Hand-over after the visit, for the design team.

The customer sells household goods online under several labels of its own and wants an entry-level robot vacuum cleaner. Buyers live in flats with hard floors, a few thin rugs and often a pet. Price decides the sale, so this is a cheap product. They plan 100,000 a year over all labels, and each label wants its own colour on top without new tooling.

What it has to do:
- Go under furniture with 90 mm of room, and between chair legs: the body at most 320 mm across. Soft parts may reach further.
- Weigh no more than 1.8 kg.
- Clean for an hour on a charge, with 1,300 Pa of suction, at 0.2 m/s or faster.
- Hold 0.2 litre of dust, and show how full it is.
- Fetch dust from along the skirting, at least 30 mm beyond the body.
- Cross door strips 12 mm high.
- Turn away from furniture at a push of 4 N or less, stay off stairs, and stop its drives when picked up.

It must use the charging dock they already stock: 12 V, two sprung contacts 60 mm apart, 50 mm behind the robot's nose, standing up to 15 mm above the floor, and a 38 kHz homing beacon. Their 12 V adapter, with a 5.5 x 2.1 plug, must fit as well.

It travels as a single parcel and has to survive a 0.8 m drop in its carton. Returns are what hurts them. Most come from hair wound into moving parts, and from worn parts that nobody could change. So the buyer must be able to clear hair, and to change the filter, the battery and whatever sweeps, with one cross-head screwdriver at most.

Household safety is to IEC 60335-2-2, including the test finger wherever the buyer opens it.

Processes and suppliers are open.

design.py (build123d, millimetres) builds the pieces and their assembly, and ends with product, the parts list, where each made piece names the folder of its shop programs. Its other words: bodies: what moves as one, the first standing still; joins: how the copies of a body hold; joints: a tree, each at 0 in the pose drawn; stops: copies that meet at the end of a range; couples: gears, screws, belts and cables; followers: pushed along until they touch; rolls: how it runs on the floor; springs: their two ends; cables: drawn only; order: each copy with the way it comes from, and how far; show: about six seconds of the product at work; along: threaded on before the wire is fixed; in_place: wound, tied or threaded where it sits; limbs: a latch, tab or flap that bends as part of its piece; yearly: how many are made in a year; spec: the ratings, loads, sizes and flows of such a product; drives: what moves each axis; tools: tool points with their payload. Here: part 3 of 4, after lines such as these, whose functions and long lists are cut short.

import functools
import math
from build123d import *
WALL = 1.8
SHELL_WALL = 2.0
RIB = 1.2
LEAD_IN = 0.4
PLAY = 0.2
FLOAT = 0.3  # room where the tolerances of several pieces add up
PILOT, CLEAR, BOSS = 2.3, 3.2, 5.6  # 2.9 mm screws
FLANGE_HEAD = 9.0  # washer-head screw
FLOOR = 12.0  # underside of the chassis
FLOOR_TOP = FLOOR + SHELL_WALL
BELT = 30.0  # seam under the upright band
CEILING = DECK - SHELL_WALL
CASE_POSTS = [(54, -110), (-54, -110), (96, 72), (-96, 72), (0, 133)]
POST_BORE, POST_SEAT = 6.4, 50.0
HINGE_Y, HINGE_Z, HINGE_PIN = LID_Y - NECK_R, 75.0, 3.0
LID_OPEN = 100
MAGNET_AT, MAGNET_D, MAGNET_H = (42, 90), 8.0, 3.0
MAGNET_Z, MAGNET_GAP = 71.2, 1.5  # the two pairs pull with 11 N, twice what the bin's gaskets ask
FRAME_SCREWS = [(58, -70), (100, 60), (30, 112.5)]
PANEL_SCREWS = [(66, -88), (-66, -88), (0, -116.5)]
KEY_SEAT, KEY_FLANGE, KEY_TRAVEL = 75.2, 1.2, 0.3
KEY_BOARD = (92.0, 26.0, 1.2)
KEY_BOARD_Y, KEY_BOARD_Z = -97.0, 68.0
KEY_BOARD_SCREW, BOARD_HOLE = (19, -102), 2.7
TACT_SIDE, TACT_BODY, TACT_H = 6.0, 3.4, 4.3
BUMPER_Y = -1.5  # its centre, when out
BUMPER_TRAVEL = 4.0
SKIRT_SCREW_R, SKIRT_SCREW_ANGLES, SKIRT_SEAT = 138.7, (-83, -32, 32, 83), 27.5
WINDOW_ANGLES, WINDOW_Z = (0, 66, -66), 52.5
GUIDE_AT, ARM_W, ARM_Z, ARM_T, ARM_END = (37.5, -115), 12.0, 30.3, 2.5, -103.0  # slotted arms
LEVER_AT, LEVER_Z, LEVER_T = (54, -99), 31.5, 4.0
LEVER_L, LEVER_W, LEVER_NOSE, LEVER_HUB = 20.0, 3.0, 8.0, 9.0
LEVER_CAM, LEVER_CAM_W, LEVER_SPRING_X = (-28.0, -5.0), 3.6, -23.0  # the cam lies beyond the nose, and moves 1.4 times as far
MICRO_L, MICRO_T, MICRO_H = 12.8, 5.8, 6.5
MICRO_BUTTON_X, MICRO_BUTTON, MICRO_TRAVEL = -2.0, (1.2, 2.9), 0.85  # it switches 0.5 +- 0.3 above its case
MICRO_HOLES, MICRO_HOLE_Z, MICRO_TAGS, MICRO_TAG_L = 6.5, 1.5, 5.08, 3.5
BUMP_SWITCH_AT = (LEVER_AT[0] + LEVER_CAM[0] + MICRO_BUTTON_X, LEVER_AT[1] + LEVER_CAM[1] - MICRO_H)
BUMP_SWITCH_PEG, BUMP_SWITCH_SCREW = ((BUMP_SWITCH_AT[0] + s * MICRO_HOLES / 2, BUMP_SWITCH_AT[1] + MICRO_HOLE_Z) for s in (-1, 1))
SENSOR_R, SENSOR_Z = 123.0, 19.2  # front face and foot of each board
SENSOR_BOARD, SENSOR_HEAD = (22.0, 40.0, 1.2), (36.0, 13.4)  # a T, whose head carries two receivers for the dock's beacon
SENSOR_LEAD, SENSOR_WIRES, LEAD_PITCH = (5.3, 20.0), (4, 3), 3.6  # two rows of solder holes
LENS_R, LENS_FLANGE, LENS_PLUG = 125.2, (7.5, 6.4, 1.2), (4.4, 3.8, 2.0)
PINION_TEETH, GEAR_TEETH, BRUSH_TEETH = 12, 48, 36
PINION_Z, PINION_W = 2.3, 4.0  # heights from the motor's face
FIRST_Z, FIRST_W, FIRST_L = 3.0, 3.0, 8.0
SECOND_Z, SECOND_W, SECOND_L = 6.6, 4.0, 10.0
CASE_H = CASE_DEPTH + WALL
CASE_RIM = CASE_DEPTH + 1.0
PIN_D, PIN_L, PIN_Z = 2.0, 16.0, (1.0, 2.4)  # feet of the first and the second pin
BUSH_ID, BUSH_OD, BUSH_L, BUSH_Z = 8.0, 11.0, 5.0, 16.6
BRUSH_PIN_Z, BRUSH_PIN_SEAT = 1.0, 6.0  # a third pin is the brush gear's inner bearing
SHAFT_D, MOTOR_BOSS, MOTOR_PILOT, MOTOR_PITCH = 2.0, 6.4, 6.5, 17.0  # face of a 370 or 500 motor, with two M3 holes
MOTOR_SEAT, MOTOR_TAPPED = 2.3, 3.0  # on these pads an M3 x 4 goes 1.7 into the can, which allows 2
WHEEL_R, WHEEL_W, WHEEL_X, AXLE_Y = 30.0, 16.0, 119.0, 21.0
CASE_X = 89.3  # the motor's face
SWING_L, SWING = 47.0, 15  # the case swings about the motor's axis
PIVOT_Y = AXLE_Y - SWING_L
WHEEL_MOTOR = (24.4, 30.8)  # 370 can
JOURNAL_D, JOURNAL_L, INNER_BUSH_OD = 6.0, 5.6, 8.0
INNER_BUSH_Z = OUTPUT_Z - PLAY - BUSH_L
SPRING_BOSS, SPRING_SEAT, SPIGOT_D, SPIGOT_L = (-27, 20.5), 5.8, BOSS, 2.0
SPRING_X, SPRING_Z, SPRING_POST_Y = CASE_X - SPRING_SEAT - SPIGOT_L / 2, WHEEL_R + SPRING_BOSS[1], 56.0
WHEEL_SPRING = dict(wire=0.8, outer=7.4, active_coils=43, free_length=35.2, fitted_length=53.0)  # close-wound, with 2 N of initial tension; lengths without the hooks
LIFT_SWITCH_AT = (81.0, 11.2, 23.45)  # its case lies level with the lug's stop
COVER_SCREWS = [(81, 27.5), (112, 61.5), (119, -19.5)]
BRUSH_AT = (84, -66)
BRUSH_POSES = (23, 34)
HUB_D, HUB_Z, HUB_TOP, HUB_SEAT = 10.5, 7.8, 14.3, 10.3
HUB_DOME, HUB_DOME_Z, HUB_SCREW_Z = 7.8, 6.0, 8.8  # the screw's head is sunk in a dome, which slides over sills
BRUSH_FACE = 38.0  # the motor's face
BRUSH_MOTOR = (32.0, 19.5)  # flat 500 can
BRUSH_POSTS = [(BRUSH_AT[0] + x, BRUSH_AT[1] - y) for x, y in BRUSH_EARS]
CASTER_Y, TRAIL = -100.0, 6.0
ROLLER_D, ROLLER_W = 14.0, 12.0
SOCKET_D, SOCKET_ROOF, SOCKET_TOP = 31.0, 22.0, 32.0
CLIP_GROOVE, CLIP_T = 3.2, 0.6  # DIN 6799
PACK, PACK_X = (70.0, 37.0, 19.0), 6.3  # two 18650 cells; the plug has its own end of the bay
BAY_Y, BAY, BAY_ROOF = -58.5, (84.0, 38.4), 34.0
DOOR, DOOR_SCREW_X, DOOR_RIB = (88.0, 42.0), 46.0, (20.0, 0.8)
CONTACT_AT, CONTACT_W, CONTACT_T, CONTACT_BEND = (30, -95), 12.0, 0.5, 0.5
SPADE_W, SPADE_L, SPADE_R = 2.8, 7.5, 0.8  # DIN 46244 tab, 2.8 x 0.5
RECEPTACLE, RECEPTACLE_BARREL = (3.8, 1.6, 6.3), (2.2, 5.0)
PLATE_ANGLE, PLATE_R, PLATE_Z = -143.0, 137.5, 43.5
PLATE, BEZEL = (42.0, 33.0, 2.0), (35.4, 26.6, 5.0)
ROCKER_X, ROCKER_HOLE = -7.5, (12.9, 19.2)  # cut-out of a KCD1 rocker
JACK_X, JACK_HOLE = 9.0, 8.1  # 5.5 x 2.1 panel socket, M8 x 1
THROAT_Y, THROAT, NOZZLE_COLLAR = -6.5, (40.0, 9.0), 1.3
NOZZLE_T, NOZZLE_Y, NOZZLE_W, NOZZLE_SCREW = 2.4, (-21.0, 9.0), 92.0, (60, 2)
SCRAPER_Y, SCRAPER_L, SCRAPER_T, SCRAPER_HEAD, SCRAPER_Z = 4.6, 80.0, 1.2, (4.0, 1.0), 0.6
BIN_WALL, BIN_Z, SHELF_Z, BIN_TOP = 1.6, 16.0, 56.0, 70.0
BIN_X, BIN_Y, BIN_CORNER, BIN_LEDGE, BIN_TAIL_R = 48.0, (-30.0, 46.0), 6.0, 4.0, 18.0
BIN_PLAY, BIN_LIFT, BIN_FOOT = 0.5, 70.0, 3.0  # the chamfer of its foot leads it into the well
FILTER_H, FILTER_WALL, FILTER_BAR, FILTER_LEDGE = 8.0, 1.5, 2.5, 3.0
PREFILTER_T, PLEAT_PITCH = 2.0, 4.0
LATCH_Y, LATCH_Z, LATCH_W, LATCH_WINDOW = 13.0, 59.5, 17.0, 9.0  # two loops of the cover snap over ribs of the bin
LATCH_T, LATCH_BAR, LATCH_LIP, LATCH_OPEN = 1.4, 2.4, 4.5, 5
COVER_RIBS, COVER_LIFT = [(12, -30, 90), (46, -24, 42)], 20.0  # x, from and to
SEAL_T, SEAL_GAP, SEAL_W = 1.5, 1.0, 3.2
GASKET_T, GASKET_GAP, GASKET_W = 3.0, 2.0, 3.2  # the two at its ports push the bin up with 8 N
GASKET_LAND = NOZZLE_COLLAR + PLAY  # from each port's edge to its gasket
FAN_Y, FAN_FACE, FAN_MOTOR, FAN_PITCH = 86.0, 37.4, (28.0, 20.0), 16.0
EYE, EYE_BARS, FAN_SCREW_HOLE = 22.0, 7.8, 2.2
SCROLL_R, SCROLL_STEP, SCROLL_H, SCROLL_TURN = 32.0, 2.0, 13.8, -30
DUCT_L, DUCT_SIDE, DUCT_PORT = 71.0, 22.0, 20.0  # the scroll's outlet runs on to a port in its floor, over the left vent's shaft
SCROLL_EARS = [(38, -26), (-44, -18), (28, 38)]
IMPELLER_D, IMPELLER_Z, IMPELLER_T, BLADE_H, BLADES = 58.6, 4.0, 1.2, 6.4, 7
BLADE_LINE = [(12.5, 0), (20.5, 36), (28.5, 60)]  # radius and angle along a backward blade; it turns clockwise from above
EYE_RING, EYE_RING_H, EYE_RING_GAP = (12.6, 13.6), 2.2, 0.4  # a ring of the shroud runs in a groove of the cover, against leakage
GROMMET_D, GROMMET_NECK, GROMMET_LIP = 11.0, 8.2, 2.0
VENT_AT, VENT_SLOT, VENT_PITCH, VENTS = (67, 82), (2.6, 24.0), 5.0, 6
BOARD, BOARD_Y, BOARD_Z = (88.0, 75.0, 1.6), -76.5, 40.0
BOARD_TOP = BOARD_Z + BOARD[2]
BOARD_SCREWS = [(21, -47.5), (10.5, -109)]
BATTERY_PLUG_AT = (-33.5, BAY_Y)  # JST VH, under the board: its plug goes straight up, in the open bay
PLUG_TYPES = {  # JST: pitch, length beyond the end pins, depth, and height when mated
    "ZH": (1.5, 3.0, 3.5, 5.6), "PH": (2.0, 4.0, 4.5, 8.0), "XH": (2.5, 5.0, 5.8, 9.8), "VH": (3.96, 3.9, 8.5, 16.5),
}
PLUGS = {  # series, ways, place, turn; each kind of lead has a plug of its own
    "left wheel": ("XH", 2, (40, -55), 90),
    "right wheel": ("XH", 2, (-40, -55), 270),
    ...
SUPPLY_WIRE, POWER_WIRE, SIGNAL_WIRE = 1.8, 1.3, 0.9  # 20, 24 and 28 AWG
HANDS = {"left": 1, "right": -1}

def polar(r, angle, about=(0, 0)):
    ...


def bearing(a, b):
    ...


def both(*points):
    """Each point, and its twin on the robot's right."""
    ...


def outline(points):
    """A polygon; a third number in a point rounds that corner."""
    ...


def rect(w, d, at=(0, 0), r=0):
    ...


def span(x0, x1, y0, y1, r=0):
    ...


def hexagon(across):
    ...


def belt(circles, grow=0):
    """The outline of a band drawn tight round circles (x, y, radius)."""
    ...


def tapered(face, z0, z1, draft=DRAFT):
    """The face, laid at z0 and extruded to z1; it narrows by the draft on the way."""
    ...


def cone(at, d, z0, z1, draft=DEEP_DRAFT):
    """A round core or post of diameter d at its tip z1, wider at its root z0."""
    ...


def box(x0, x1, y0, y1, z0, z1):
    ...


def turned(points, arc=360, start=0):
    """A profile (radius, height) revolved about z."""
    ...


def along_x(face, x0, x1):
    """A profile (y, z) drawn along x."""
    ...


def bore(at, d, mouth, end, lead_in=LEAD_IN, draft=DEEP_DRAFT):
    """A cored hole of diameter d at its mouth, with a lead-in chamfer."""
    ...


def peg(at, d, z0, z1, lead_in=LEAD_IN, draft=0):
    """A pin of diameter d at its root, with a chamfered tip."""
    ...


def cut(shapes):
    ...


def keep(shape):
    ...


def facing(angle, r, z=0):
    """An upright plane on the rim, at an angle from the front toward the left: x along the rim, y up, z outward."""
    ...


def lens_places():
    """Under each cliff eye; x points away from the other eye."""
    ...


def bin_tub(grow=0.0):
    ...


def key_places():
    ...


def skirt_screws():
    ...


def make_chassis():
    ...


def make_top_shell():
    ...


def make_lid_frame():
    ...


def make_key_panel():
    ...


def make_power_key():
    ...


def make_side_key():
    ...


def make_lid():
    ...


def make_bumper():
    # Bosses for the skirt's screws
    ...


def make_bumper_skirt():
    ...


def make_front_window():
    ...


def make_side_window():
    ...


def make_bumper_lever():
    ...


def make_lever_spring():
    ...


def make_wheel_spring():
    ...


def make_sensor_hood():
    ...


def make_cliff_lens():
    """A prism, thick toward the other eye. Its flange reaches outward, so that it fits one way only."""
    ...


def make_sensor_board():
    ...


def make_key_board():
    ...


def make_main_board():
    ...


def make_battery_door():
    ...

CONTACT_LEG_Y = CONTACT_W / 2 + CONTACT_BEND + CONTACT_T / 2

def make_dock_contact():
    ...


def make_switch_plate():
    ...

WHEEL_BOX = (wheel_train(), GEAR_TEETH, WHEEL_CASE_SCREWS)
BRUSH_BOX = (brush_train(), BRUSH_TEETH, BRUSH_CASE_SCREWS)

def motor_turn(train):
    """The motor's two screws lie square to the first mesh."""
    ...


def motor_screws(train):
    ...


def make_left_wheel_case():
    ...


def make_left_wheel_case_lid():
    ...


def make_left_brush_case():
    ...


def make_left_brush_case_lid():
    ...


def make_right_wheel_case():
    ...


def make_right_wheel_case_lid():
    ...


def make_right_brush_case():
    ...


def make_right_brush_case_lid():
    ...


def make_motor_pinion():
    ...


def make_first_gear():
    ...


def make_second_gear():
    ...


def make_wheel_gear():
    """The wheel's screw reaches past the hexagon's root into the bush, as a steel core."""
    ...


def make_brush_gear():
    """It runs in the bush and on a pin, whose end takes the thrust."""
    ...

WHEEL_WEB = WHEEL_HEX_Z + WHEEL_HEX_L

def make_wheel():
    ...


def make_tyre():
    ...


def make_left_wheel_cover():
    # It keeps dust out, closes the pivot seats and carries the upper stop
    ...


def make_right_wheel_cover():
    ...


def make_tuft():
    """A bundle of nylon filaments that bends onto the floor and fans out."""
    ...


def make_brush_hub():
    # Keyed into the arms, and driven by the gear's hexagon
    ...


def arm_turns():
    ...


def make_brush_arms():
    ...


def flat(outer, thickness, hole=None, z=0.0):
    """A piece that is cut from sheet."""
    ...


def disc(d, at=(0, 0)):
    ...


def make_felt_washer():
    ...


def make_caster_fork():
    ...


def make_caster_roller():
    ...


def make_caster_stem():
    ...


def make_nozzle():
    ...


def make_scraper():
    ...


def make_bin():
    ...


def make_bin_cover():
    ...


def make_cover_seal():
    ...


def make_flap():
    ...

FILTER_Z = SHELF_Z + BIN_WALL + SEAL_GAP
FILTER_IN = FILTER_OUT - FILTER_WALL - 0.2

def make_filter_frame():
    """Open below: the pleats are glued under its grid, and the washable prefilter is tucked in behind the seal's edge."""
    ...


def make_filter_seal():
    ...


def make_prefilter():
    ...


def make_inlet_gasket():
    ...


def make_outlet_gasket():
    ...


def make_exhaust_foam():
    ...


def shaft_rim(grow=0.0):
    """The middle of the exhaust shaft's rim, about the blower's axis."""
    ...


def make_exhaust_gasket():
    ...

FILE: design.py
def scroll_outline(grow=0.0):
    """A volute of three widening arcs, and its outlet duct."""
    r, step, end, side = SCROLL_R + grow, SCROLL_STEP, DUCT_L + grow, DUCT_SIDE - grow
    with BuildSketch() as sketch:
        with BuildLine():
            last = CenterArc((step, step), r + 2 * step, 90, 90)
            CenterArc((0, step), r + step, 180, 90)
            first = CenterArc((0, 0), r, 270, 90 + math.degrees(math.asin(side / r)))
            Polyline(first @ 1, (end, side), (end, (last @ 0).Y), last @ 0)
        make_face()
    return Rot(0, 0, SCROLL_TURN) * sketch.face()


def make_scroll():
    """z runs from the motor's face."""
    port = span(DUCT_L - DUCT_PORT, DUCT_L - 0.5, DUCT_SIDE + 0.5, SCROLL_R + 3 * SCROLL_STEP - 0.5, 1)
    with BuildPart() as part:
        add(tapered(scroll_outline(WALL), 0, SCROLL_H))
        with BuildSketch():
            add([belt([(*at, GROMMET_D / 2 + 1.5), (0, 0, SCROLL_R / 2)]) for at in SCROLL_EARS])
            add(shaft_rim(GASKET_W / 2 + 0.5))
        extrude(amount=WALL)
        cut(tapered(scroll_outline(), SCROLL_H, WALL))
        with BuildSketch():
            add(Rot(0, 0, SCROLL_TURN) * port)
        extrude(amount=WALL, mode=Mode.SUBTRACT)
        with Locations(*SCROLL_EARS):
            Hole(GROMMET_NECK / 2, WALL + 1)
        Hole(MOTOR_PILOT / 2)
        with GridLocations(FAN_PITCH, 0, 2, 1):
            Hole(FAN_SCREW_HOLE / 2)
    return part.part


def eye_ring(grow=0.0):
    (inner, outer), foot = EYE_RING, SHROUD_Z + IMPELLER_T
    return turned([(inner - grow, foot), (outer + grow, foot), (outer + grow, foot + EYE_RING_H + grow), (inner - grow, foot + EYE_RING_H + grow)])


def make_scroll_cover():
    with BuildPart() as part:
        with BuildSketch(Plane.XY.offset(SCROLL_H)):
            add(scroll_outline(WALL - PLAY))
        extrude(amount=WALL)
        add(tapered(scroll_outline(-0.1), SCROLL_H, SCROLL_H - 0.8, 0) - tapered(scroll_outline(-1.2), SCROLL_H, SCROLL_H - 1, 0))
        land = SHELF_Z - GASKET_GAP - FAN_FACE
        add(cone((0, 0), EYE + 2 * (GASKET_LAND + GASKET_W), SCROLL_H + 1, land))
        cut([bore((0, 0), EYE, land, SCROLL_H - 1, LEAD_IN, 0), eye_ring(EYE_RING_GAP)])
        # Two bars keep fingers off the impeller while the bin is out
        with BuildSketch(Plane.XY.offset(SCROLL_H)):
            with GridLocations(0, EYE_BARS, 1, 2):
                Rectangle(EYE, RIB + 0.2)
        extrude(amount=WALL)
    return part.part


BLADE_Z = IMPELLER_Z + IMPELLER_T
SHROUD_Z = BLADE_Z + BLADE_H


def make_impeller():
    with BuildSketch() as blade:
        with BuildLine():
            line = ThreePointArc(*[polar(*p) for p in BLADE_LINE], mode=Mode.PRIVATE)
            offset(line, amount=0.6)
        make_face()
    with BuildPart() as part:
        with BuildSketch(Plane.XY.offset(IMPELLER_Z)):
            Circle(IMPELLER_D / 2)
        extrude(amount=IMPELLER_T)
        add(turned([(0, BLADE_Z), (4.5, BLADE_Z), (2.8, BLADE_Z + 1.5), (2.2, SHROUD_Z - 1), (0, SHROUD_Z - 1)]))
        with PolarLocations(0, BLADES):
            add(tapered(blade.face(), BLADE_Z, SHROUD_Z))
        cut(bore((0, 0), SHAFT_D - 0.05, IMPELLER_Z, SHROUD_Z, 0.3, 0))
    return part.part


def make_impeller_shroud():
    """Welded onto the blades; its inner lip centres it between their tips."""
    eye, top = EYE / 2 - 0.2, SHROUD_Z + IMPELLER_T
    lip = BLADE_LINE[0][0] - 0.65
    with BuildPart() as part:
        with BuildSketch(Plane.XZ):
            Polygon((eye, SHROUD_Z - 1), (lip, SHROUD_Z - 1), (lip, SHROUD_Z), (IMPELLER_D / 2, SHROUD_Z), (IMPELLER_D / 2, top), (eye, top), align=None)
        revolve(axis=Axis.Z)
        add(eye_ring())
    return part.part


# ======== Bought parts


def screw(d, length, head_d, head_h, pointed=True, flange=0.0):
    """A pan-head screw with a cross recess; its shank points to -z."""
    tip = [(0.1 * d, -length), (d / 2, 0.8 * d - length)] if pointed else [(0.38 * d, -length), (d / 2, 0.12 * d - length)]
    rim = [(flange / 2, 0), (flange / 2, 0.7), (head_d / 2, 0.7)] if flange else [(head_d / 2, 0)]
    with BuildPart() as part:
        add(turned([(0, -length), *tip, (d / 2, 0), *rim, (head_d / 2, 0.55 * head_h), (0.32 * head_d, head_h), (0, head_h)]))
        cut([tapered(rect(*size), head_h, 0.35 * head_h, 0) for size in ((d, 0.22 * d), (0.22 * d, d))])
    return part.part


def ring(outer, inner, height):
    with BuildPart() as part:
        with BuildSketch():
            Circle(outer / 2)
            if inner:
                Circle(inner / 2, mode=Mode.SUBTRACT)
        extrude(amount=height)
    return part.part


def dowel():
    r, length = PIN_D / 2, PIN_L
    return turned([(0, 0), (r - 0.2, 0), (r, 0.2), (r, length - 0.2), (r - 0.2, length), (0, length)])

def motor_can(size, pitch, thread):
    """A motor's case behind its face at z = 0, with two tapped holes and two solder tags."""
    d, length = size
    with BuildPart() as part:
        add(turned([
            (0, 1.7), (MOTOR_BOSS / 2, 1.7), (MOTOR_BOSS / 2, 0), (d / 2, 0, 0.8), (d / 2, -length), (3.5, -length), (3.5, -length - 1.2), (0, -length - 1.2),
        ]))
        add([box(-1, 1, y - 0.2, y + 0.2, -length, -length - 2.5) for y in (d / 3, -d / 3)])
        cut([cone((0, 0), SHAFT_D + 0.06, 2, 1 - length, 0)] + [cone(at, thread, 0, -MOTOR_TAPPED, 0) for at in both((pitch / 2, 0))])
    return part.part


def motor_shaft(size, out):
    return peg((0, 0), SHAFT_D, 1.1 - size[1], out, 0.2)


def microswitch():
    with BuildPart() as part:
        Box(MICRO_L, MICRO_T, MICRO_H, align=(Align.CENTER, Align.CENTER, Align.MIN))
        add([box(x - 0.45, x + 0.45, -0.2, 0.2, 0, -MICRO_TAG_L) for x in (-MICRO_TAGS, 0, MICRO_TAGS)])
        cut([Plane.XZ * cone(at, 2, -MICRO_T, MICRO_T, 0) for at in both((MICRO_HOLES / 2, MICRO_HOLE_Z))])
        cut(tapered(rect(MICRO_BUTTON[0] + 0.1, MICRO_BUTTON[1] + 0.1, (MICRO_BUTTON_X, 0)), MICRO_H, MICRO_H - 2 - MICRO_TRAVEL, 0))
    return part.part


def microswitch_button():
    return tapered(rect(*MICRO_BUTTON, (MICRO_BUTTON_X, 0)), MICRO_H - 2, MICRO_H + MICRO_TRAVEL, 0)


def tact_switch():
    with BuildPart() as part:
        Box(TACT_SIDE, TACT_SIDE, TACT_BODY, align=(Align.CENTER, Align.CENTER, Align.MIN))
        cut(cone((0, 0), 3.56, TACT_BODY, TACT_BODY - 2 - KEY_TRAVEL, 0))
    return part.part


def tact_button():
    return cone((0, 0), 3.5, TACT_BODY - 2, TACT_H, 0)


def connector(series, ways):
    """A JST header with its keyed plug in it."""
    pitch, ends, depth, height = PLUG_TYPES[series]
    length, header = pitch * (ways - 1) + ends, 0.75 * height
    with BuildPart() as part:
        Box(length, depth, header, align=(Align.CENTER, Align.CENTER, Align.MIN))
        add(tapered(rect(length - 0.4, depth - 1.2), header, height, 0))
        cut(box(-pitch / 2, pitch / 2, -depth, 0.5 - depth / 2, 2, header))
    return part.part


def receptacle():
    """A flag receptacle on the contact's spade; its crimp barrel lies along x."""
    (w, d, h), (barrel_d, barrel_l) = RECEPTACLE, RECEPTACLE_BARREL
    with BuildPart() as part:
        Box(w, d, h + 0.6, align=(Align.CENTER, Align.CENTER, Align.MIN))
        add(along_x(disc(barrel_d, (0, h + 1.3)), -barrel_l / 2, barrel_l / 2))
        cut(tapered(rect(SPADE_W - 0.02, CONTACT_T - 0.02), 0, h + 0.1, 0))
    return part.part


def battery_pack():
    length, width, height = PACK
    with BuildPart() as part:
        with BuildSketch(Plane.YZ):
            with Locations((0, height / 2)):
                SlotOverall(width, height)
        extrude(amount=length / 2, both=True)
        fillet(part.edges().filter_by(Axis.X, reverse=True), 1.5)
    return part.part


def pleat_pack():
    """Filter paper, pleated and edge-banded."""
    height = FILTER_H - RIB - PREFILTER_T
    count = round(2 * BIN_X / PLEAT_PITCH)
    fold = [(PLEAT_PITCH * (k - count - 1) / 2, (height - 1.2) * (k % 2)) for k in range(2 * count + 3)]
    with BuildPart() as part:
        add(Plane.XZ * tapered(outline(fold + [(x, z + 1.2) for x, z in reversed(fold)]), -2 * BIN_X, 2 * BIN_X, 0))
        keep(tapered(bin_tub(FILTER_IN - 0.3), 0, height, 0))
        add(flat(bin_tub(FILTER_IN + 0.08), height, bin_tub(FILTER_IN - 0.6)))
    return part.part


def grommet():
    outer, neck, inner, top = GROMMET_D / 2, GROMMET_NECK / 2, BOSS / 2 + 0.03, WALL + GROMMET_LIP
    return turned([(inner, -GROMMET_LIP), (outer, -GROMMET_LIP, 0.8), (outer, 0), (neck, 0), (neck, WALL), (outer, WALL), (outer, top, 0.8), (inner, top)])


def e_clip():
    with BuildPart() as part:
        with BuildSketch():
            Circle(3.5)
            Circle(CLIP_GROOVE / 2, mode=Mode.SUBTRACT)
            Polygon((0, -1.2), (4, -1.6), (4, 1.6), (0, 1.2), align=None, mode=Mode.SUBTRACT)
        extrude(amount=CLIP_T)
    return part.part


def rocker_switch():
    with BuildPart() as part:
        add([box(-10.5, 10.5, -7.5, 7.5, 0, 2), box(-9.5, 9.5, -6.35, 6.35, -11, 0)])
        add([box(x - 0.4, x + 0.4, -2.4, 2.4, -17, -11) for x in (3.5, -3.5)])
        add(Plane.XZ * tapered(outline([(-8, 2), (8, 2), (8, 5), (0, 3.2), (-8, 3)]), -5, 5, 0))
    return part.part


def jack():
    return turned([(0, -13), (3.25, -13), (3.25, -8), (4, -8), (4, 0), (5, 0), (5, 2), (2.85, 2), (2.85, -7), (1, -7), (1, 1), (0, 1)])


def jack_nut():
    return flat(hexagon(13), 4, disc(8))


# ======== Places

DOWN = Rot(180, 0, 0)
SIGNS = tuple(HANDS.values())


def wheel_frame(hand):
    return Plane((hand * CASE_X, AXLE_Y, WHEEL_R), x_dir=(0, hand, 0), z_dir=(hand, 0, 0)).location


def brush_frame(hand):
    return Plane((hand * BRUSH_AT[0], BRUSH_AT[1], BRUSH_FACE), x_dir=(1, 0, 0), z_dir=(0, 0, -1)).location


def brush_place(hand):
    return Pos(hand * BRUSH_AT[0], BRUSH_AT[1]) * Rot(0, 0, BRUSH_POSES[hand < 0])


def gearbox_places(frame, gearbox, hand, output_turn):
    """Where the parts of one gearbox lie, each gear turned so that its teeth mesh."""
    train, teeth, screws = gearbox
    flip = lambda points: [(hand * x, y) for x, y in points]
    output, second, first, motor = axes = flip(train)
    turns = [output_turn]
    for a, b, z in zip(axes, axes[1:], (teeth, GEAR_TEETH, GEAR_TEETH)):
        turns.append(bearing(a, b) + 180 + 180 / PINION_TEETH - (turns[-1] - bearing(a, b)) * z / PINION_TEETH)
    at = lambda xy, z, turn=0: frame * Pos(*xy, z) * Rot(0, 0, turn)
    return {
        "case": frame, "output": at(output, 0, turns[0]), "second": at(second, SECOND_Z, turns[1]), "first": at(first, FIRST_Z, turns[2]),
        "pinion": at(motor, PINION_Z, turns[3]), "motor": at(motor, 0, motor_turn(axes)), "bush": at(output, BUSH_Z),
        "pins": [at(xy, z) for xy, z in zip((first, second), PIN_Z)], "motor screws": [at(xy, MOTOR_SEAT) for xy in motor_screws(axes)],
        "lid screws": [at(xy, CASE_H) for xy in flip(screws)],
    }


WHEELS = [gearbox_places(wheel_frame(h), WHEEL_BOX, h, 0) for h in SIGNS]
BRUSHES = [gearbox_places(brush_frame(h), BRUSH_BOX, h, -BRUSH_POSES[h < 0]) for h in SIGNS]
GEARBOXES = WHEELS + BRUSHES
BUMPER = Pos(0, BUMPER_Y)
WINDOWS = [BUMPER * facing(a, 0, WINDOW_Z).location for a in WINDOW_ANGLES]
FAN = Pos(0, FAN_Y, FAN_FACE)
CASTER = Pos(0, CASTER_Y)
SWITCH_PLATE = facing(PLATE_ANGLE, PLATE_R, PLATE_Z).location
SENSORS = [facing(a, SENSOR_R, SENSOR_Z).location for a in WINDOW_ANGLES]
LEVERS = [Pos(h * LEVER_AT[0], LEVER_AT[1], LEVER_Z) * Rot(0, 90 - 90 * h, 0) for h in SIGNS]
MICROSWITCHES = [
    *[Plane((h * BUMP_SWITCH_AT[0], BUMP_SWITCH_AT[1], LEVER_Z), x_dir=(-h, 0, 0), z_dir=(0, 1, 0)).location for h in SIGNS],
    *[Pos(h * LIFT_SWITCH_AT[0], *LIFT_SWITCH_AT[1:]) * Rot(0, 0, 90) for h in SIGNS],
]
MICRO_BUTTONS = [place * Pos(0, 0, -MICRO_TRAVEL) for place in MICROSWITCHES[:2]] + MICROSWITCHES[2:]
TACTS = [Pos(*at, KEY_BOARD_Z + KEY_BOARD[2]) for at in key_places().values()]
LEVER_SPRINGS = [(h * (LEVER_AT[0] + LEVER_SPRING_X), LEVER_AT[1] + LEVER_W / 2, LEVER_Z) for h in SIGNS]
SPRING_Y = (AXLE_Y + SPRING_BOSS[0] + SPRING_POST_Y - WHEEL_SPRING["fitted_length"]) / 2
WHEEL_SPRINGS = [(h * SPRING_X, SPRING_Y, SPRING_Z) for h in SIGNS]
RECEPTACLES = [Pos(*at, FLOOR_TOP + SPADE_L - RECEPTACLE[2]) for at in both((CONTACT_AT[0], CONTACT_AT[1] - CONTACT_LEG_Y))]
BATTERY_PLUG = Pos(*BATTERY_PLUG_AT, BOARD_Z) * Rot(0, 0, 90) * DOWN
PLUG_KINDS = sorted({plug[:2] for plug in PLUGS.values()})


def from_above(points, z):
    return [Pos(*at, z) for at in points]


def from_below(points, z):
    return [Pos(*at, z) * DOWN for at in points]


def plug_places(series, ways):
    return [Pos(*at, BOARD_TOP) * Rot(0, 0, turn) for s, w, at, turn in PLUGS.values() if (s, w) == (series, ways)]


# Each kind of screw, by its uses
SCREWS = {
    "Case screw": {"case": from_below(CASE_POSTS, POST_SEAT), "wheels": [box_["case"] * Pos(0, 0, WHEEL_WEB + SHELL_WALL) for box_ in WHEELS]},
    "Screw": {
        "door": from_below(both((DOOR_SCREW_X, BAY_Y)), FLOOR),
        "nozzle": from_below(both(NOZZLE_SCREW), FLOOR - NOZZLE_T),
        "brushes": from_below(both(BRUSH_AT), HUB_SCREW_Z),
    },
    "Board screw": {"board": from_above(both(*BOARD_SCREWS), BOARD_TOP), "key board": from_above(both(KEY_BOARD_SCREW), KEY_BOARD_Z + KEY_BOARD[2])},
    "Small screw": {
        **{f"gearbox {k}": box_["lid screws"] for k, box_ in enumerate(GEARBOXES)},
        "frame": from_below(both(*FRAME_SCREWS), CEILING),
        "panel": from_below(PANEL_SCREWS, CEILING),
        "skirt": [BUMPER * place for place in from_below(skirt_screws(), SKIRT_SEAT)],
    },
    "Switch screw": {"bump switches": from_above(both(BUMP_SWITCH_SCREW), LEVER_Z + MICRO_T / 2)},
    "Flange screw": {
        "covers": from_above(both(*COVER_SCREWS), BELT + WALL),
        "brush drives": from_above(both(*BRUSH_POSTS), BRUSH_FACE - CASE_RIM + WALL),
        "guides": from_above(both(GUIDE_AT), ARM_Z + ARM_T + PLAY),
        "levers": from_above(both(LEVER_AT), LEVER_Z + LEVER_T / 2 + 0.1),
        "blower": [FAN * place for place in from_above(SCROLL_EARS, WALL + GROMMET_LIP)],
        "spring posts": from_above(both((SPRING_X, SPRING_POST_Y)), SPRING_Z + SPIGOT_L / 2),
        "spring bosses": [wheel_frame(h) * Pos(h * SPRING_BOSS[0], SPRING_BOSS[1], -SPRING_SEAT - SPIGOT_L) * DOWN for h in SIGNS],
    },
    "Motor screw": {f"motor {k}": box_["motor screws"] for k, box_ in enumerate(GEARBOXES)},
    "Blower screw": {"blower motor": [FAN * place for place in from_above(both((FAN_PITCH / 2, 0)), WALL)]},
}


def copies(piece, places):
    return [piece.moved(place) for place in places]


def screws_of(kind, shape):
    return copies(shape, [place for places in SCREWS[kind].values() for place in places])


def every(key):
    return [box_[key] for box_ in GEARBOXES]


if __name__ == "__main__":
    along_y = Rot(-90, 0, 0)
    assembly = Compound(children=[
        Location() * make_chassis(),  # Chassis-1
        Location() * make_top_shell(),  # Top shell-1
        Location() * make_lid_frame(),  # Lid frame-1
        Location() * make_lid(),  # Lid-1
        Location() * make_key_panel(),  # Key panel-1
        Pos(*key_places()["power"]) * make_power_key(),  # Power key-1
        *copies(make_side_key(), [Pos(*key_places()[name]) for name in ("start", "dock")]),  # Side key
        Pos(0, 0, KEY_BOARD_Z) * make_key_board(),  # Key board-1
        *copies(tact_switch(), TACTS),  # Tact switch
        *copies(tact_button(), TACTS),  # Tact button
        *copies(ring(MAGNET_D, 0, MAGNET_H), from_above(both(MAGNET_AT), MAGNET_Z + MAGNET_GAP) + from_below(both(MAGNET_AT), MAGNET_Z)),  # Magnet
        BUMPER * make_bumper(),  # Bumper-1
        BUMPER * make_bumper_skirt(),  # Bumper skirt-1
        WINDOWS[0] * make_front_window(),  # Front window-1
        *copies(make_side_window(), WINDOWS[1:]),  # Side window
        *copies(make_bumper_lever(), LEVERS),  # Bumper lever
        *copies(make_lever_spring(), [Pos(*at) * along_y for at in LEVER_SPRINGS]),  # Lever spring
        *copies(microswitch(), MICROSWITCHES),  # Microswitch
        *copies(microswitch_button(), MICRO_BUTTONS),  # Microswitch button
        *copies(make_sensor_hood(), SENSORS),  # Sensor hood
        *copies(make_sensor_board(), [place * Pos(0, 0, -SENSOR_BOARD[2]) for place in SENSORS]),  # Sensor board
        *copies(make_cliff_lens(), [place * Pos(0, 0, SENSOR_Z - LENS_FLANGE[2]) for place in lens_places()]),  # Cliff lens
        WHEELS[0]["case"] * make_left_wheel_case(),  # Left wheel case-1
        WHEELS[0]["case"] * make_left_wheel_case_lid(),  # Left wheel case lid-1
        WHEELS[1]["case"] * make_right_wheel_case(),  # Right wheel case-1
        WHEELS[1]["case"] * make_right_wheel_case_lid(),  # Right wheel case lid-1
        BRUSHES[0]["case"] * make_left_brush_case(),  # Left brush case-1
        BRUSHES[0]["case"] * make_left_brush_case_lid(),  # Left brush case lid-1
        BRUSHES[1]["case"] * make_right_brush_case(),  # Right brush case-1
        BRUSHES[1]["case"] * make_right_brush_case_lid(),  # Right brush case lid-1
        *copies(motor_can(WHEEL_MOTOR, MOTOR_PITCH, 3), every("motor")[:2]),  # Wheel motor
        *copies(motor_shaft(WHEEL_MOTOR, PINION_Z + PINION_W), every("motor")[:2]),  # Wheel motor shaft
        *copies(motor_can(BRUSH_MOTOR, MOTOR_PITCH, 3), every("motor")[2:]),  # Brush motor
        *copies(motor_shaft(BRUSH_MOTOR, PINION_Z + PINION_W), every("motor")[2:]),  # Brush motor shaft
        *copies(make_motor_pinion(), every("pinion")),  # Motor pinion
        *copies(make_first_gear(), every("first")),  # First gear
        *copies(make_second_gear(), every("second")),  # Second gear
        *copies(dowel(), [place for pair in every("pins") for place in pair] + [box_["case"] * Pos(0, 0, BRUSH_PIN_Z) for box_ in BRUSHES]),  # Gear pin
        *copies(ring(BUSH_OD, BUSH_ID, BUSH_L), every("bush")),  # Bush
        *copies(ring(INNER_BUSH_OD, JOURNAL_D, BUSH_L), [box_["case"] * Pos(0, 0, INNER_BUSH_Z) for box_ in WHEELS]),  # Inner bush
        *copies(make_wheel_gear(), every("output")[:2]),  # Wheel gear
        *copies(make_brush_gear(), every("output")[2:]),  # Brush gear
        *copies(make_wheel(), every("output")[:2]),  # Wheel
        *copies(make_tyre(), every("output")[:2]),  # Tyre
        Location() * make_left_wheel_cover(),  # Left wheel cover-1
        Location() * make_right_wheel_cover(),  # Right wheel cover-1
        *copies(make_wheel_spring(), [Pos(*at) * along_y for at in WHEEL_SPRINGS]),  # Wheel spring
        *copies(make_brush_hub(), map(brush_place, SIGNS)),  # Brush hub
        *copies(make_brush_arms(), map(brush_place, SIGNS)),  # Brush arms
        *copies(make_tuft(), [brush_place(h) * turn for h in SIGNS for turn in arm_turns()]),  # Tuft
        *copies(make_felt_washer(), from_above(both(BRUSH_AT), HUB_TOP)),  # Felt washer
        CASTER * make_caster_fork(),  # Caster fork-1
        CASTER * make_caster_stem(),  # Caster stem-1
        CASTER * Pos(0, TRAIL, ROLLER_D / 2) * Rot(0, 90, 0) * make_caster_roller(),  # Caster roller-1
        CASTER * Pos(-PIN_L / 2, TRAIL, ROLLER_D / 2) * Rot(0, 90, 0) * dowel(),  # Caster axle-1
        CASTER * Pos(0, 0, SOCKET_TOP + 0.12) * e_clip(),  # Caster clip-1
        Location() * make_nozzle(),  # Nozzle-1
        Pos(0, SCRAPER_Y) * make_scraper(),  # Scraper-1
        Pos(0, 0, BIN_Z - GASKET_GAP) * make_inlet_gasket(),  # Inlet gasket-1
        Location() * make_bin(),  # Bin-1
        Location() * make_flap(),  # Flap-1
        Pos(0, 0, FILTER_Z) * make_filter_frame(),  # Filter frame-1
        Pos(0, 0, FILTER_Z - SEAL_T) * make_filter_seal(),  # Filter seal-1
        Pos(0, 0, FILTER_Z) * make_prefilter(),  # Prefilter-1
        Pos(0, 0, FILTER_Z + PREFILTER_T) * pleat_pack(),  # Filter pleats-1
        Location() * make_bin_cover(),  # Bin cover-1
        Pos(0, 0, BIN_TOP + SEAL_GAP - SEAL_T) * make_cover_seal(),  # Cover seal-1
        Pos(0, FAN_Y, SHELF_Z - GASKET_GAP) * make_outlet_gasket(),  # Outlet gasket-1
        FAN * make_scroll(),  # Scroll-1
        FAN * make_scroll_cover(),  # Scroll cover-1
        FAN * make_impeller(),  # Impeller-1
        FAN * make_impeller_shroud(),  # Impeller shroud-1
        FAN * motor_can(FAN_MOTOR, FAN_PITCH, 2),  # Blower motor-1
        FAN * motor_shaft(FAN_MOTOR, SHROUD_Z - 1),  # Blower motor shaft-1
        *copies(grommet(), [FAN * Pos(*at) for at in SCROLL_EARS]),  # Grommet
        FAN * Pos(0, 0, -GASKET_T) * make_exhaust_gasket(),  # Exhaust gasket-1
        *copies(make_exhaust_foam(), from_above(both(VENT_AT), FLOOR_TOP)),  # Exhaust foam
        Pos(PACK_X, BAY_Y, FLOOR_TOP + DOOR_RIB[1]) * battery_pack(),  # Battery-1
        Pos(0, BAY_Y, FLOOR) * make_battery_door(),  # Battery door-1
        *copies(make_dock_contact(), from_above(both(CONTACT_AT), FLOOR)),  # Dock contact
        *copies(receptacle(), RECEPTACLES),  # Receptacle
        SWITCH_PLATE * make_switch_plate(),  # Switch plate-1
        SWITCH_PLATE * Pos(ROCKER_X, 0) * Rot(0, 0, 90) * rocker_switch(),  # Rocker switch-1
        SWITCH_PLATE * Pos(JACK_X, 0) * jack(),  # Charging socket-1
        SWITCH_PLATE * Pos(JACK_X, 0, -PLATE[2] - 4) * Rot(0, 0, 30) * jack_nut(),  # Socket nut-1
        Pos(0, 0, BOARD_Z) * make_main_board(),  # Main board-1
        *copies(connector("ZH", 2), plug_places("ZH", 2)),  # Connector ZH2
        *copies(connector("ZH", 3), plug_places("ZH", 3)),  # Connector ZH3
        *copies(connector("ZH", 7), plug_places("ZH", 7)),  # Connector ZH7
        *copies(connector("PH", 2), plug_places("PH", 2)),  # Connector PH2
        *copies(connector("PH", 3), plug_places("PH", 3)),  # Connector PH3
        *copies(connector("PH", 4), plug_places("PH", 4)),  # Connector PH4
        *copies(connector("XH", 2), plug_places("XH", 2)),  # Connector XH2
        *copies(connector("VH", 2), plug_places("VH", 2)),  # Connector VH2
        *copies(connector("VH", 4), plug_places("VH", 4)),  # Connector VH4
        BATTERY_PLUG * connector("VH", 3),  # Battery connector-1
        *screws_of("Case screw", screw(2.9, 13, 5.5, 2.4)),  # Case screw
        *screws_of("Screw", screw(2.9, 9.5, 5.5, 2.4)),  # Screw
        *screws_of("Board screw", screw(2.2, 6.5, 4.2, 1.8)),  # Board screw
        *screws_of("Small screw", screw(2.2, 9.5, 4.2, 1.8)),  # Small screw
        *screws_of("Switch screw", screw(1.9, 11, 3.6, 1.6)),  # Switch screw
        *screws_of("Flange screw", screw(2.9, 7.5, 5.5, 2.4, flange=FLANGE_HEAD)),  # Flange screw
        *screws_of("Motor screw", screw(3, 4, 5.6, 2.4, pointed=False)),  # Motor screw
        *screws_of("Blower screw", screw(2, 4, 4, 1.6, pointed=False)),  # Blower screw
    ])


# ======== Product

X, Y, Z = (1, 0, 0), (0, 1, 0), (0, 0, 1)
UP, UNDER = Z, (0, 0, -1)
SATIN, GLOSS, BLACK = "#24272b plastic", "#3d444a plastic", "#17181a plastic"
WHITE, IVORY = "white plastic", "#e6dfc8 plastic"
POM = "acetal (POM)"


def named(piece, *numbers):
    return [f"{piece}-{n}" for n in numbers or (1,)]


def screws(use):
    """The copies of the screws with that use."""
    kind, uses = next((kind, uses) for kind, uses in SCREWS.items() if use in uses)
    before = sum(len(uses[u]) for u in list(uses)[: list(uses).index(use)])
    return named(kind, *range(before + 1, before + len(uses[use]) + 1))


def plug_copy(name):
    series, ways = PLUGS[name][:2]
    return f"Connector {series}{ways}-{[n for n, p in PLUGS.items() if p[:2] == (series, ways)].index(name) + 1}"


def where(place, *point):
    return [round(v, 3) for v in (place * Pos(*point)).position]


def way(place, *direction):
    return [round(b - a, 3) for a, b in zip(where(place, 0, 0, 0), where(place, *direction))]


def made(name, material, finish, **more):
    return {name: {"folder": name.lower().replace(" ", "_"), "material": material, "finish": finish, **more}}


def motor_pieces(name, bought, grams, thread, pitch, spacing):
    holes = [{"male": False, "d": thread, "pitch": pitch, "from": [x, 0, 0], "to": [x, 0, -MOTOR_TAPPED]} for x in (spacing / 2, -spacing / 2)]
    return {
        name: {"bought": bought, "material": "steel", "finish": "zinc steel", "grams": grams[0], "threads": holes},
        f"{name} shaft": {"bought": bought, "material": "steel", "finish": "steel", "grams": grams[1]},
    }


def put(names, direction, travel, **more):
    return {"put": [names] if isinstance(names, str) else names, "from": direction, "travel": travel, **more}


def hinge(name, on, at, axis, **more):
    return {"name": name, "type": "hinge", "on": on, "moves": name, "at": at, "axis": axis, **more}


def slide(name, on, at, axis, travel, start=0, **more):
    return {"name": name, "type": "slide", "on": on, "moves": name, "at": at, "axis": axis, "range": [start, travel], **more}


def gearbox_words(k, name, on, kind):
    """Bodies, joints, meshes and steps of assembly of gearbox k, whose output is the joint of that name."""
    places, n, side = GEARBOXES[k], k % 2 + 1, name.split()[0].title()
    out, back = way(places["case"], *Z), way(places["case"], *UNDER)
    case, lid = f"{side} {kind.lower()} case-1", f"{side} {kind.lower()} case lid-1"
    can, shaft, output = f"{kind} motor-{n}", f"{kind} motor shaft-{n}", f"{kind} gear-{n}"
    pinion, first, second, bush = (f"{piece}-{k + 1}" for piece in ("Motor pinion", "First gear", "Second gear", "Bush"))
    gear_pins = named("Gear pin", 2 * k + 1, 2 * k + 2)
    inner = f"Inner bush-{n}" if kind == "Wheel" else f"Gear pin-{2 * len(GEARBOXES) + n}"  # the output gear's inner bearing
    chain = [name, f"{name} second gear", f"{name} first gear", f"{name} rotor"]
    teeth = (WHEEL_BOX if kind == "Wheel" else BRUSH_BOX)[1]
    return {
        "fixed": [case, lid, can, bush, inner, *gear_pins, *screws(f"motor {k}"), *screws(f"gearbox {k}")],
        "bodies": dict(zip(chain, ([output], [second], [first], [shaft, pinion]))),
        "joints": [hinge(j, on, where(places[key], 0, 0, z), out) for j, key, z in zip(chain, ("output", "second", "first", "pinion"), (BUSH_Z + 3, 5, 4, -5))],
        "couples": [
            {"follows": follower, "drive": driver, "ratio": -z / PINION_TEETH, "between": list(pair)}
            for driver, follower, z, pair in zip(chain, chain[1:], (teeth, GEAR_TEETH, GEAR_TEETH), ((second, output), (first, second), (pinion, first)))
        ],
        "joins": [[pinion, shaft, "press"], [bush, lid, "press"], [inner, case, "press"]],
        "steps": [
            {"put": [case]}, put([can, shaft], back, 30), put(screws(f"motor {k}"), out, 25), put(pinion, out, 25), put([*gear_pins, inner], out, 25),
            put(first, out, 25), put(second, out, 25), put(output, out, 25),
            {"group": f"{name} lid", "steps": [{"put": [lid]}, put(bush, back, 15)]}, put(f"@{name} lid", out, 25), put(screws(f"gearbox {k}"), out, 20),
        ],
    }


def wire(d, colour, points, body="frame", leaves=UP):
    """A wire that leaves a plug and runs through points; its end may lie on a moving body."""
    points = [Vector(p) for p in points]
    legs = [(b - a).normalized() for a, b in zip(points, points[1:])]
    ways = [Vector(leaves), *[(a + b).normalized() for a, b in zip(legs, legs[1:])], legs[-1]]
    bodies = ["frame"] * len(legs) + [body]
    return {"d": d, "finish": f"{colour} plastic", "through": [[on, *([round(v, 3) for v in vector] for vector in pair)] for on, *pair in zip(bodies, points, ways)]}


def lead(d, pins, points, tags, body="frame", leaves=UP):
    """Wires that leave a plug's pins, run side by side through points, and part to their tags."""
    route = [Vector(p) for p in (pins[0], *points, tags[0])]
    across = [Plane(p, x_dir=(after - before).cross(Vector(1, 1, 1)), z_dir=after - before) for before, p, after in zip(route, route[1:], route[2:])]
    radius = d / 2 / math.sin(math.pi / len(pins))
    return [
        wire(d, colour, [pin, *[plane.from_local_coords(polar(radius, 360 * k / len(pins))) for plane in across], tag], body, leaves)
        for k, (pin, tag, colour) in enumerate(zip(pins, tags, ("red", "black", "yellow", "white", "blue", "green", "orange")))
    ]


def in_row(place, count, pitch):
    return [where(place, (k - (count - 1) / 2) * pitch, 0, 0) for k in range(count)]


def pins(name):
    series, ways, at, turn = PLUGS[name]
    pitch, _, _, height = PLUG_TYPES[series]
    return in_row(Pos(*at, BOARD_TOP + height) * Rot(0, 0, turn), ways, pitch)


def motor_tags(place, size):
    return in_row(place * Pos(0, 0, -size[1] - 2) * Rot(0, 0, 90), 2, 2 * size[0] / 3)


def switch_tags(k):
    """The common and the normally open tag."""
    return in_row(MICROSWITCHES[k] * Pos(0, 0, 1 - MICRO_TAG_L), 3, MICRO_TAGS)[:2]


def sensor_pads(k):
    rows = [SENSORS[k] * Pos(*at, -SENSOR_BOARD[2]) * Rot(0, 0, 90) for at in both(SENSOR_LEAD)]
    return [pad for row, count in zip(rows, SENSOR_WIRES) for pad in in_row(row, count, LEAD_PITCH)]


def side_leads(side, hand):
    """Leads that both sides have."""
    at = lambda *points: [(hand * x, y, z) for x, y, z in points]
    k = hand < 0
    return [
        *lead(POWER_WIRE, pins(f"{side} wheel"), at((46, -54, 57), (53.5, -46, 50), (55, -35, 38)), motor_tags(WHEELS[k]["motor"], WHEEL_MOTOR), f"{side} suspension"),
        *lead(SIGNAL_WIRE, pins(f"{side} lift")[:2], at((47, -63, 52), (61, -50, 48), (69, -30, 45), (69, -10, 43), (69, 4, 32), (72, 10.5, 21.5)), switch_tags(2 + k)),
        *lead(POWER_WIRE, pins(f"{side} brush"), at((48, -88, 58), (66, -81, 61.5)), motor_tags(BRUSHES[k]["motor"], BRUSH_MOTOR)),
        *lead(SIGNAL_WIRE, pins(f"{side} bump"), at((39, -103, 52), (33, -114, 49), (26, -120, 42), (24, -118.5, 34.5)), switch_tags(k)),
        *lead(SIGNAL_WIRE, pins(f"{side} sensor"), at((46, -76, 51.5), (60, -63, 52), (78, -52, 46), (98, -48, 42.5)), sensor_pads(1 + k)),
    ]


BOXES = {
    **{f"{side} wheel": gearbox_words(k, f"{side} wheel", f"{side} suspension", "Wheel") for k, side in enumerate(HANDS)},
    **{f"{side} brush": gearbox_words(k + 2, f"{side} brush", "frame", "Brush") for k, side in enumerate(HANDS)},
}
SIDES = [(side, hand, k + 1) for k, (side, hand) in enumerate(HANDS.items())]
PANES = ["Front window-1", "Side window-1", "Side window-2"]
KEYS = {"power": "Power key-1", "start": "Side key-1", "dock": "Side key-2"}
LEVER_SWING = round(math.degrees(math.asin(BUMPER_TRAVEL / LEVER_L)), 1)
OUTWARD = [way(place, *Z) for place in SENSORS]
PLATE_OUT, PLATE_IN = way(SWITCH_PLATE, *Z), way(SWITCH_PLATE, *UNDER)
DOCK_ENDS = [where(place, -hand * RECEPTACLE_BARREL[1] / 2, 0, RECEPTACLE[2] + 1.3) for place, hand in zip(RECEPTACLES, SIGNS)]
BATTERY_PINS = in_row(BATTERY_PLUG * Pos(0, 0, PLUG_TYPES["VH"][3]), 3, PLUG_TYPES["VH"][0])
LATCHES_OPEN = {f"{side} latch": LATCH_OPEN for side in HANDS}
SUCTION = 0.013  # bar
THROAT_MOUTH, VENT_MOUTH = [0, THROAT_Y, FLOOR - 1], [VENT_AT[0] + VENT_PITCH / 2, VENT_AT[1], FLOOR + 1]


def gathered(key):
    return [item for words in BOXES.values() for item in words[key]]


def latch_limb(side, hand):
    x, half, root = BIN_X + BIN_LEDGE, (LATCH_W + RIB) / 2, BIN_TOP + SEAL_GAP - 0.1
    x0, x1 = sorted((hand * x, hand * (x + 2 * LATCH_LIP)))
    return {"name": f"{side} latch", "of": "Bin cover-1", "box": [[x0, LATCH_Y - half, SHELF_Z], [x1, LATCH_Y + half, root]],
            "at": [hand * (x + PLAY + LATCH_T / 2), LATCH_Y, root], "axis": [0, -hand, 0], "range": [0, LATCH_OPEN]}


def brush_copies(n):
    return [f"Brush hub-{n}", f"Brush arms-{n}", *named("Tuft", 3 * n - 2, 3 * n - 1, 3 * n)]


product = {
    "name": "Robot vacuum cleaner",
    "yearly": 100000,
    "pieces": {
        **made("Chassis", "ABS", SATIN), **made("Top shell", "ABS", SATIN), **made("Bumper", "ABS", SATIN), **made("Bumper skirt", "ABS", SATIN),
        **made("Lid frame", "ABS", GLOSS), **made("Lid", "ABS", GLOSS), **made("Key panel", "ABS", GLOSS),
        **made("Power key", "PC", "#c9cfe2 plastic"), **made("Side key", "ABS", GLOSS),
        **made("Front window", "PC", "#1f74c4 plastic"), **made("Side window", "PC", "#1f74c4 plastic"),
        **made("Bumper lever", POM, WHITE), **made("Lever spring", "stainless steel 304", "steel"), **made("Wheel spring", "stainless steel 304", "steel"),
        **made("Sensor hood", "ABS", BLACK), **made("Cliff lens", "PC", "clear"),
        **made("Main board", "FR4", "green"), **made("Key board", "FR4", "green"), **made("Sensor board", "FR4", "green"),
        **{k: v for side in ("Left", "Right") for piece in ("wheel case", "wheel case lid", "wheel cover", "brush case", "brush case lid")
           for k, v in made(f"{side} {piece}", "ABS", BLACK).items()},
        **made("Motor pinion", "PA6", IVORY), **made("First gear", POM, WHITE), **made("Second gear", "PA6", IVORY),
        **made("Wheel gear", POM, WHITE), **made("Brush gear", POM, WHITE),
        **made("Wheel", "ABS", BLACK), **made("Tyre", "TPE", "black rubber"),
        **made("Brush hub", "PA6", "#1d2a9c plastic"), **made("Brush arms", "TPU", "#1d2a9c plastic"), **made("Felt washer", "felt", "grey felt"),
        **made("Caster fork", POM, BLACK), **made("Caster roller", "PA6", WHITE), **made("Caster stem", "cold-heading steel C10C", "zinc steel"),
        **made("Nozzle", "ABS", BLACK), **made("Scraper", "TPE", "grey rubber"),
        **made("Bin", "ABS", "clear", set=True), **made("Bin cover", "ABS", "clear"), **made("Flap", "silicone", "clear"), **made("Filter frame", "ABS", WHITE),
        # Open-cell polyurethane, 30 pores an inch
        **made("Prefilter", "foam", "dark grey foam"), **made("Exhaust foam", "foam", "dark grey foam"),
        # Closed-cell EPDM sponge with an adhesive back
        **{k: v for name in ("Filter seal", "Cover seal", "Inlet gasket", "Outlet gasket", "Exhaust gasket") for k, v in made(name, "foam", "black foam").items()},
        **made("Scroll", "ABS", BLACK), **made("Scroll cover", "ABS", BLACK), **made("Impeller", POM, WHITE), **made("Impeller shroud", POM, WHITE),
        **made("Battery door", "ABS", SATIN), **made("Switch plate", "ABS", BLACK), **made("Dock contact", "brass C260", "nickel", set=True),
        "Tuft": {"bought": "nylon 6.12 brush filament 0.2, cut bundle", "material": "PA6", "finish": "#7f8884 plastic", "grams": 0.4},
        "Filter pleats": {"bought": "pleated filter paper E11, edge-banded pack 96 x 76 x 5", "material": "felt", "finish": "white", "grams": 4},
        **motor_pieces("Wheel motor", "DC motor RF-370, 7.4 V 1.5 W, 5600 rpm, shaft knurled to 2.15", (50, 0.8), 3, 0.5, MOTOR_PITCH),
        **motor_pieces("Brush motor", "DC motor, flat 500 can 32 x 19.5, 7.4 V 1 W, 7500 rpm, shaft knurled to 2.15", (44, 0.6), 3, 0.5, MOTOR_PITCH),

        **motor_pieces("Blower motor", "brushless motor 2820 with driver, 7.4 V 14 W, 18000 rpm, shaft knurled to 2.15", (44, 0.7), 2, 0.4, FAN_PITCH),
        "Battery": {"bought": "Li-ion battery pack 2S 18650, 7.4 V 3200 mAh, with protection board and thermistor",
                    "material": "steel", "finish": "blue plastic", "grams": 106},
        "Microswitch": {"bought": "microswitch D2F-01F, 0.74 N, 30 V 0.1 A", "material": "PA6", "finish": "black plastic", "grams": 0.5},
        "Microswitch button": {"bought": "microswitch D2F-01F, 0.74 N, 30 V 0.1 A", "material": "PA6", "finish": "red plastic", "grams": 0.03},
        "Tact switch": {"bought": "tact switch 6 x 6 x 4.3, 12 V 50 mA", "material": "PA6", "finish": "steel", "grams": 0.2},
        "Tact button": {"bought": "tact switch 6 x 6 x 4.3, 12 V 50 mA", "material": "PA6", "finish": "black plastic", "grams": 0.03},
        **{f"Connector {s}{w}": {"bought": f"JST {s} connector, {w}-way header with plug", "material": "PA6", "finish": WHITE, "grams": round(0.05 * w * PLUG_TYPES[s][0] ** 2, 1)}
           for s, w in PLUG_KINDS},
        "Battery connector": {"bought": "JST VH connector, 3-way header with plug", "material": "PA6", "finish": WHITE, "grams": 2.4},
        "Receptacle": {"bought": "push-on flag receptacle 2.8 x 0.5, crimped", "material": "brass C260", "finish": "tin", "grams": 0.3},
        "Rocker switch": {"bought": "SWITCH rocker"},
        "Charging socket": {"bought": "JACK 5.5x2.1"},
        "Socket nut": {"bought": "ISO4035 M8x1"},
        "Magnet": {"bought": "MAGNET 8x3"},
        "Bush": {"bought": "oil-filled sintered bronze bush 8 x 11 x 5", "material": "sintered bronze", "finish": "bronze", "grams": 1.5},
        "Inner bush": {"bought": "oil-filled sintered bronze bush 6 x 8 x 5", "material": "sintered bronze", "finish": "bronze", "grams": 0.7},
        "Grommet": {"bought": "rubber grommet 5.6 x 11, groove 8.2 x 1.8", "material": "rubber", "finish": "black rubber", "grams": 0.4},
        "Gear pin": {"bought": "ISO2338 2x16"},
        "Caster axle": {"bought": "ISO2338 2x16"},
        "Caster clip": {"bought": "DIN6799 3.2"},
        "Case screw": {"bought": "TAPPING 2.9x13"},
        "Screw": {"bought": "TAPPING 2.9x9.5"},
        "Board screw": {"bought": "TAPPING 2.2x6.5"},
        "Small screw": {"bought": "TAPPING 2.2x9.5"},
        "Switch screw": {"bought": "TAPPING 1.9x11"},
        "Flange screw": {"bought": "washer-head thread-forming screw 2.9 x 7.5", "material": "steel", "finish": "zinc steel", "grams": 0.8,
                         "threads": [{"male": True, "d": 2.9, "pitch": -1.3, "from": [0, 0, 0], "to": [0, 0, -7.5]}]},
        "Motor screw": {"bought": "ISO7045 M3x4"},  # with a locking patch
        "Blower screw": {"bought": "ISO7045 M2x4"},  # with a locking patch
    },
    "bodies": {
        "frame": ["Chassis-1"],
        **{f"{side} suspension": [*BOXES[f"{side} wheel"]["fixed"], screws("spring bosses")[n - 1]] for side, _, n in SIDES},
        **{name: members for words in BOXES.values() for name, members in words["bodies"].items()},
        **{f"{side} wheel": [f"Wheel gear-{n}", f"Wheel-{n}", f"Tyre-{n}", screws("wheels")[n - 1]] for side, _, n in SIDES},
        # The felt washer lies loose between hub and gearcase
        **{f"{side} brush": [f"Brush gear-{n}", f"Felt washer-{n}", *brush_copies(n), screws("brushes")[n - 1]] for side, _, n in SIDES},
        "impeller": ["Blower motor shaft-1", "Impeller-1", "Impeller shroud-1"],
        "caster swivel": ["Caster fork-1", "Caster stem-1", "Caster axle-1", "Caster clip-1"],
        "caster roller": ["Caster roller-1"],
        "bumper": ["Bumper-1", "Bumper skirt-1", *PANES, *screws("skirt")],
        **{f"{side} lever": [f"Bumper lever-{n}"] for side, _, n in SIDES},
        **{f"{side} bump switch": [f"Microswitch button-{n}"] for side, _, n in SIDES},
        **{f"{side} lift switch": [f"Microswitch button-{n + 2}"] for side, _, n in SIDES},
        # A cap only stands on its button
        **{f"{name} key": [cap, f"Tact button-{k + 1}"] for k, (name, cap) in enumerate(KEYS.items())},
        "lid": ["Lid-1", *named("Magnet", 1, 2)],
        "bin": ["Bin-1", "Flap-1", "Filter frame-1", "Filter seal-1", "Prefilter-1", "Filter pleats-1"],
        "bin cover": ["Bin cover-1", "Cover seal-1"],
    },
    "joins": [
        *gathered("joins"),
        *[[f"Tyre-{n}", f"Wheel-{n}", "overmould"] for n in (1, 2)],
        *[[f"Brush arms-{n}", other, "overmould"] for n in (1, 2) for other in brush_copies(n) if "arms" not in other],
        *[[name, "Bumper-1", "glue"] for name in PANES],
        *[[f"Magnet-{n}", "Lid-1" if n < 3 else "Top shell-1", "glue"] for n in (1, 2, 3, 4)],
        *[[f"Dock contact-{n}", "Chassis-1", "stake"] for n in (1, 2)],  # their tabs are folded over
        *[[f"Receptacle-{n}", f"Dock contact-{n}", "press"] for n in (1, 2)],
        *[[f"Exhaust foam-{n}", "Chassis-1", "glue"] for n in (1, 2)],
        *[[f"Tact switch-{n}", "Key board-1", "solder"] for n in (1, 2, 3)],
        *[[name, "Main board-1", "solder"] for name in (*map(plug_copy, PLUGS), "Battery connector-1")],  # the header, not its plug
        ["Caster stem-1", "Caster fork-1", "press"], ["Caster axle-1", "Caster fork-1", "snap"], ["Caster clip-1", "Caster stem-1", "snap"],
        ["Impeller-1", "Blower motor shaft-1", "press"], ["Impeller shroud-1", "Impeller-1", "weld"], ["Scroll cover-1", "Scroll-1", "weld"],
        ["Inlet gasket-1", "Chassis-1", "glue"], ["Outlet gasket-1", "Scroll cover-1", "glue"], ["Cover seal-1", "Bin cover-1", "glue"],
        ["Exhaust gasket-1", "Scroll-1", "glue"], ["Bin-1", "Flap-1", "stake"], ["Filter seal-1", "Bin-1", "rests"], ["Filter pleats-1", "Filter frame-1", "glue"],
        ["Filter seal-1", "Filter frame-1", "glue"], ["Rocker switch-1", "Switch plate-1", "snap"],
    ],
    "joints": [
        *[hinge(f"{side} suspension", "frame", [hand * (CASE_X + CASE_H / 2), PIVOT_Y, WHEEL_R], [-1, 0, 0], range=[0, SWING], lifted=True, holds_by="load")
          for side, hand, _ in SIDES],
        *gathered("joints"),
        hinge("impeller", "frame", where(FAN, 0, 0, 0), Z),
        # Its stem and thrust face run in silicone grease
        hinge("caster swivel", "frame", [0, CASTER_Y, (SOCKET_ROOF + SOCKET_TOP) / 2], Z),
        hinge("caster roller", "caster swivel", [0, CASTER_Y + TRAIL, ROLLER_D / 2], X),
        # A push on one flank turns it up to 1.4 degrees about the far guide, and frees that side's switch alone within 0.7
        slide("bumper", "frame", [0, GUIDE_AT[1], ARM_Z], Y, BUMPER_TRAVEL, -FLOAT),
        *[hinge(f"{side} lever", "frame", where(LEVERS[n - 1], 0, 0, 0), [0, 0, -hand], range=[0, LEVER_SWING]) for side, hand, n in SIDES],
        *[slide(f"{side} {what} switch", "frame", where(place, MICRO_BUTTON_X, 0, MICRO_H), way(place, *moves), MICRO_TRAVEL)
          for what, places, moves in (("bump", MICROSWITCHES[:2], UP), ("lift", MICROSWITCHES[2:], UNDER)) for side, place in zip(HANDS, places)],
        *[slide(f"{name} key", "frame", [*key_places()[name], KEY_SEAT], UNDER, KEY_TRAVEL, holds_by=[f"Tact button-{k + 1}", f"Tact switch-{k + 1}"])
          for k, name in enumerate(KEYS)],
        # Magnets keep it shut, and its weight keeps it open, past centre
        hinge("lid", "frame", [0, HINGE_Y, HINGE_Z], X, range=[0, LID_OPEN], holds_by="hand"),
        slide("bin", "frame", [0, 0, BIN_Z], Z, BIN_LIFT, comes_out=True, after={"lid": LID_OPEN}, holds_by="hand"),
        # Its two latches keep it on; with them prised out, the hand lifts it off
        slide("bin cover", "bin", [0, LATCH_Y, BIN_TOP], Z, COVER_LIFT, comes_out=True, after={"lid": LID_OPEN, **LATCHES_OPEN}, holds_by="hand"),
    ],
    "stops": [
        *[{"joint": f"{side} suspension", "at": 0, "between": [f"{side.title()} wheel case-1", f"{side.title()} wheel cover-1"]} for side in HANDS],
        *[{"joint": f"{side} suspension", "at": SWING, "between": [f"{side.title()} wheel case-1", "Chassis-1"]} for side in HANDS],
        *[{"joint": "bumper", "at": at, "between": ["Bumper skirt-1", "Chassis-1"]} for at in (-FLOAT, BUMPER_TRAVEL)],
        {"joint": "bumper", "at": BUMPER_TRAVEL, "between": ["Bumper skirt-1", "Top shell-1"]},
        *[{"joint": f"{side} lever", "at": 0, "between": [f"Bumper lever-{n}", f"Microswitch-{n}"]} for side, _, n in SIDES],
        {"joint": "bin", "at": 0, "between": ["Bin-1", "Top shell-1"]},
        {"joint": "bin cover", "at": 0, "between": ["Bin cover-1", "Filter frame-1"]},
        *[{"joint": "lid", "at": at, "between": ["Lid-1", "Top shell-1"]} for at in (0, LID_OPEN)],
    ],
    "couples": gathered("couples"),
    "followers": [
        *[{"joint": f"{side} lever", "between": [f"Bumper lever-{n}", "Bumper skirt-1"], "toward": -1} for side, _, n in SIDES],
        *[{"joint": f"{side} bump switch", "between": [f"Microswitch button-{n}", f"Bumper lever-{n}"], "toward": 1} for side, _, n in SIDES],
        *[{"joint": f"{side} lift switch", "between": [f"Microswitch button-{n + 2}", f"{side.title()} wheel case-1"], "toward": -1} for side, _, n in SIDES],
    ],
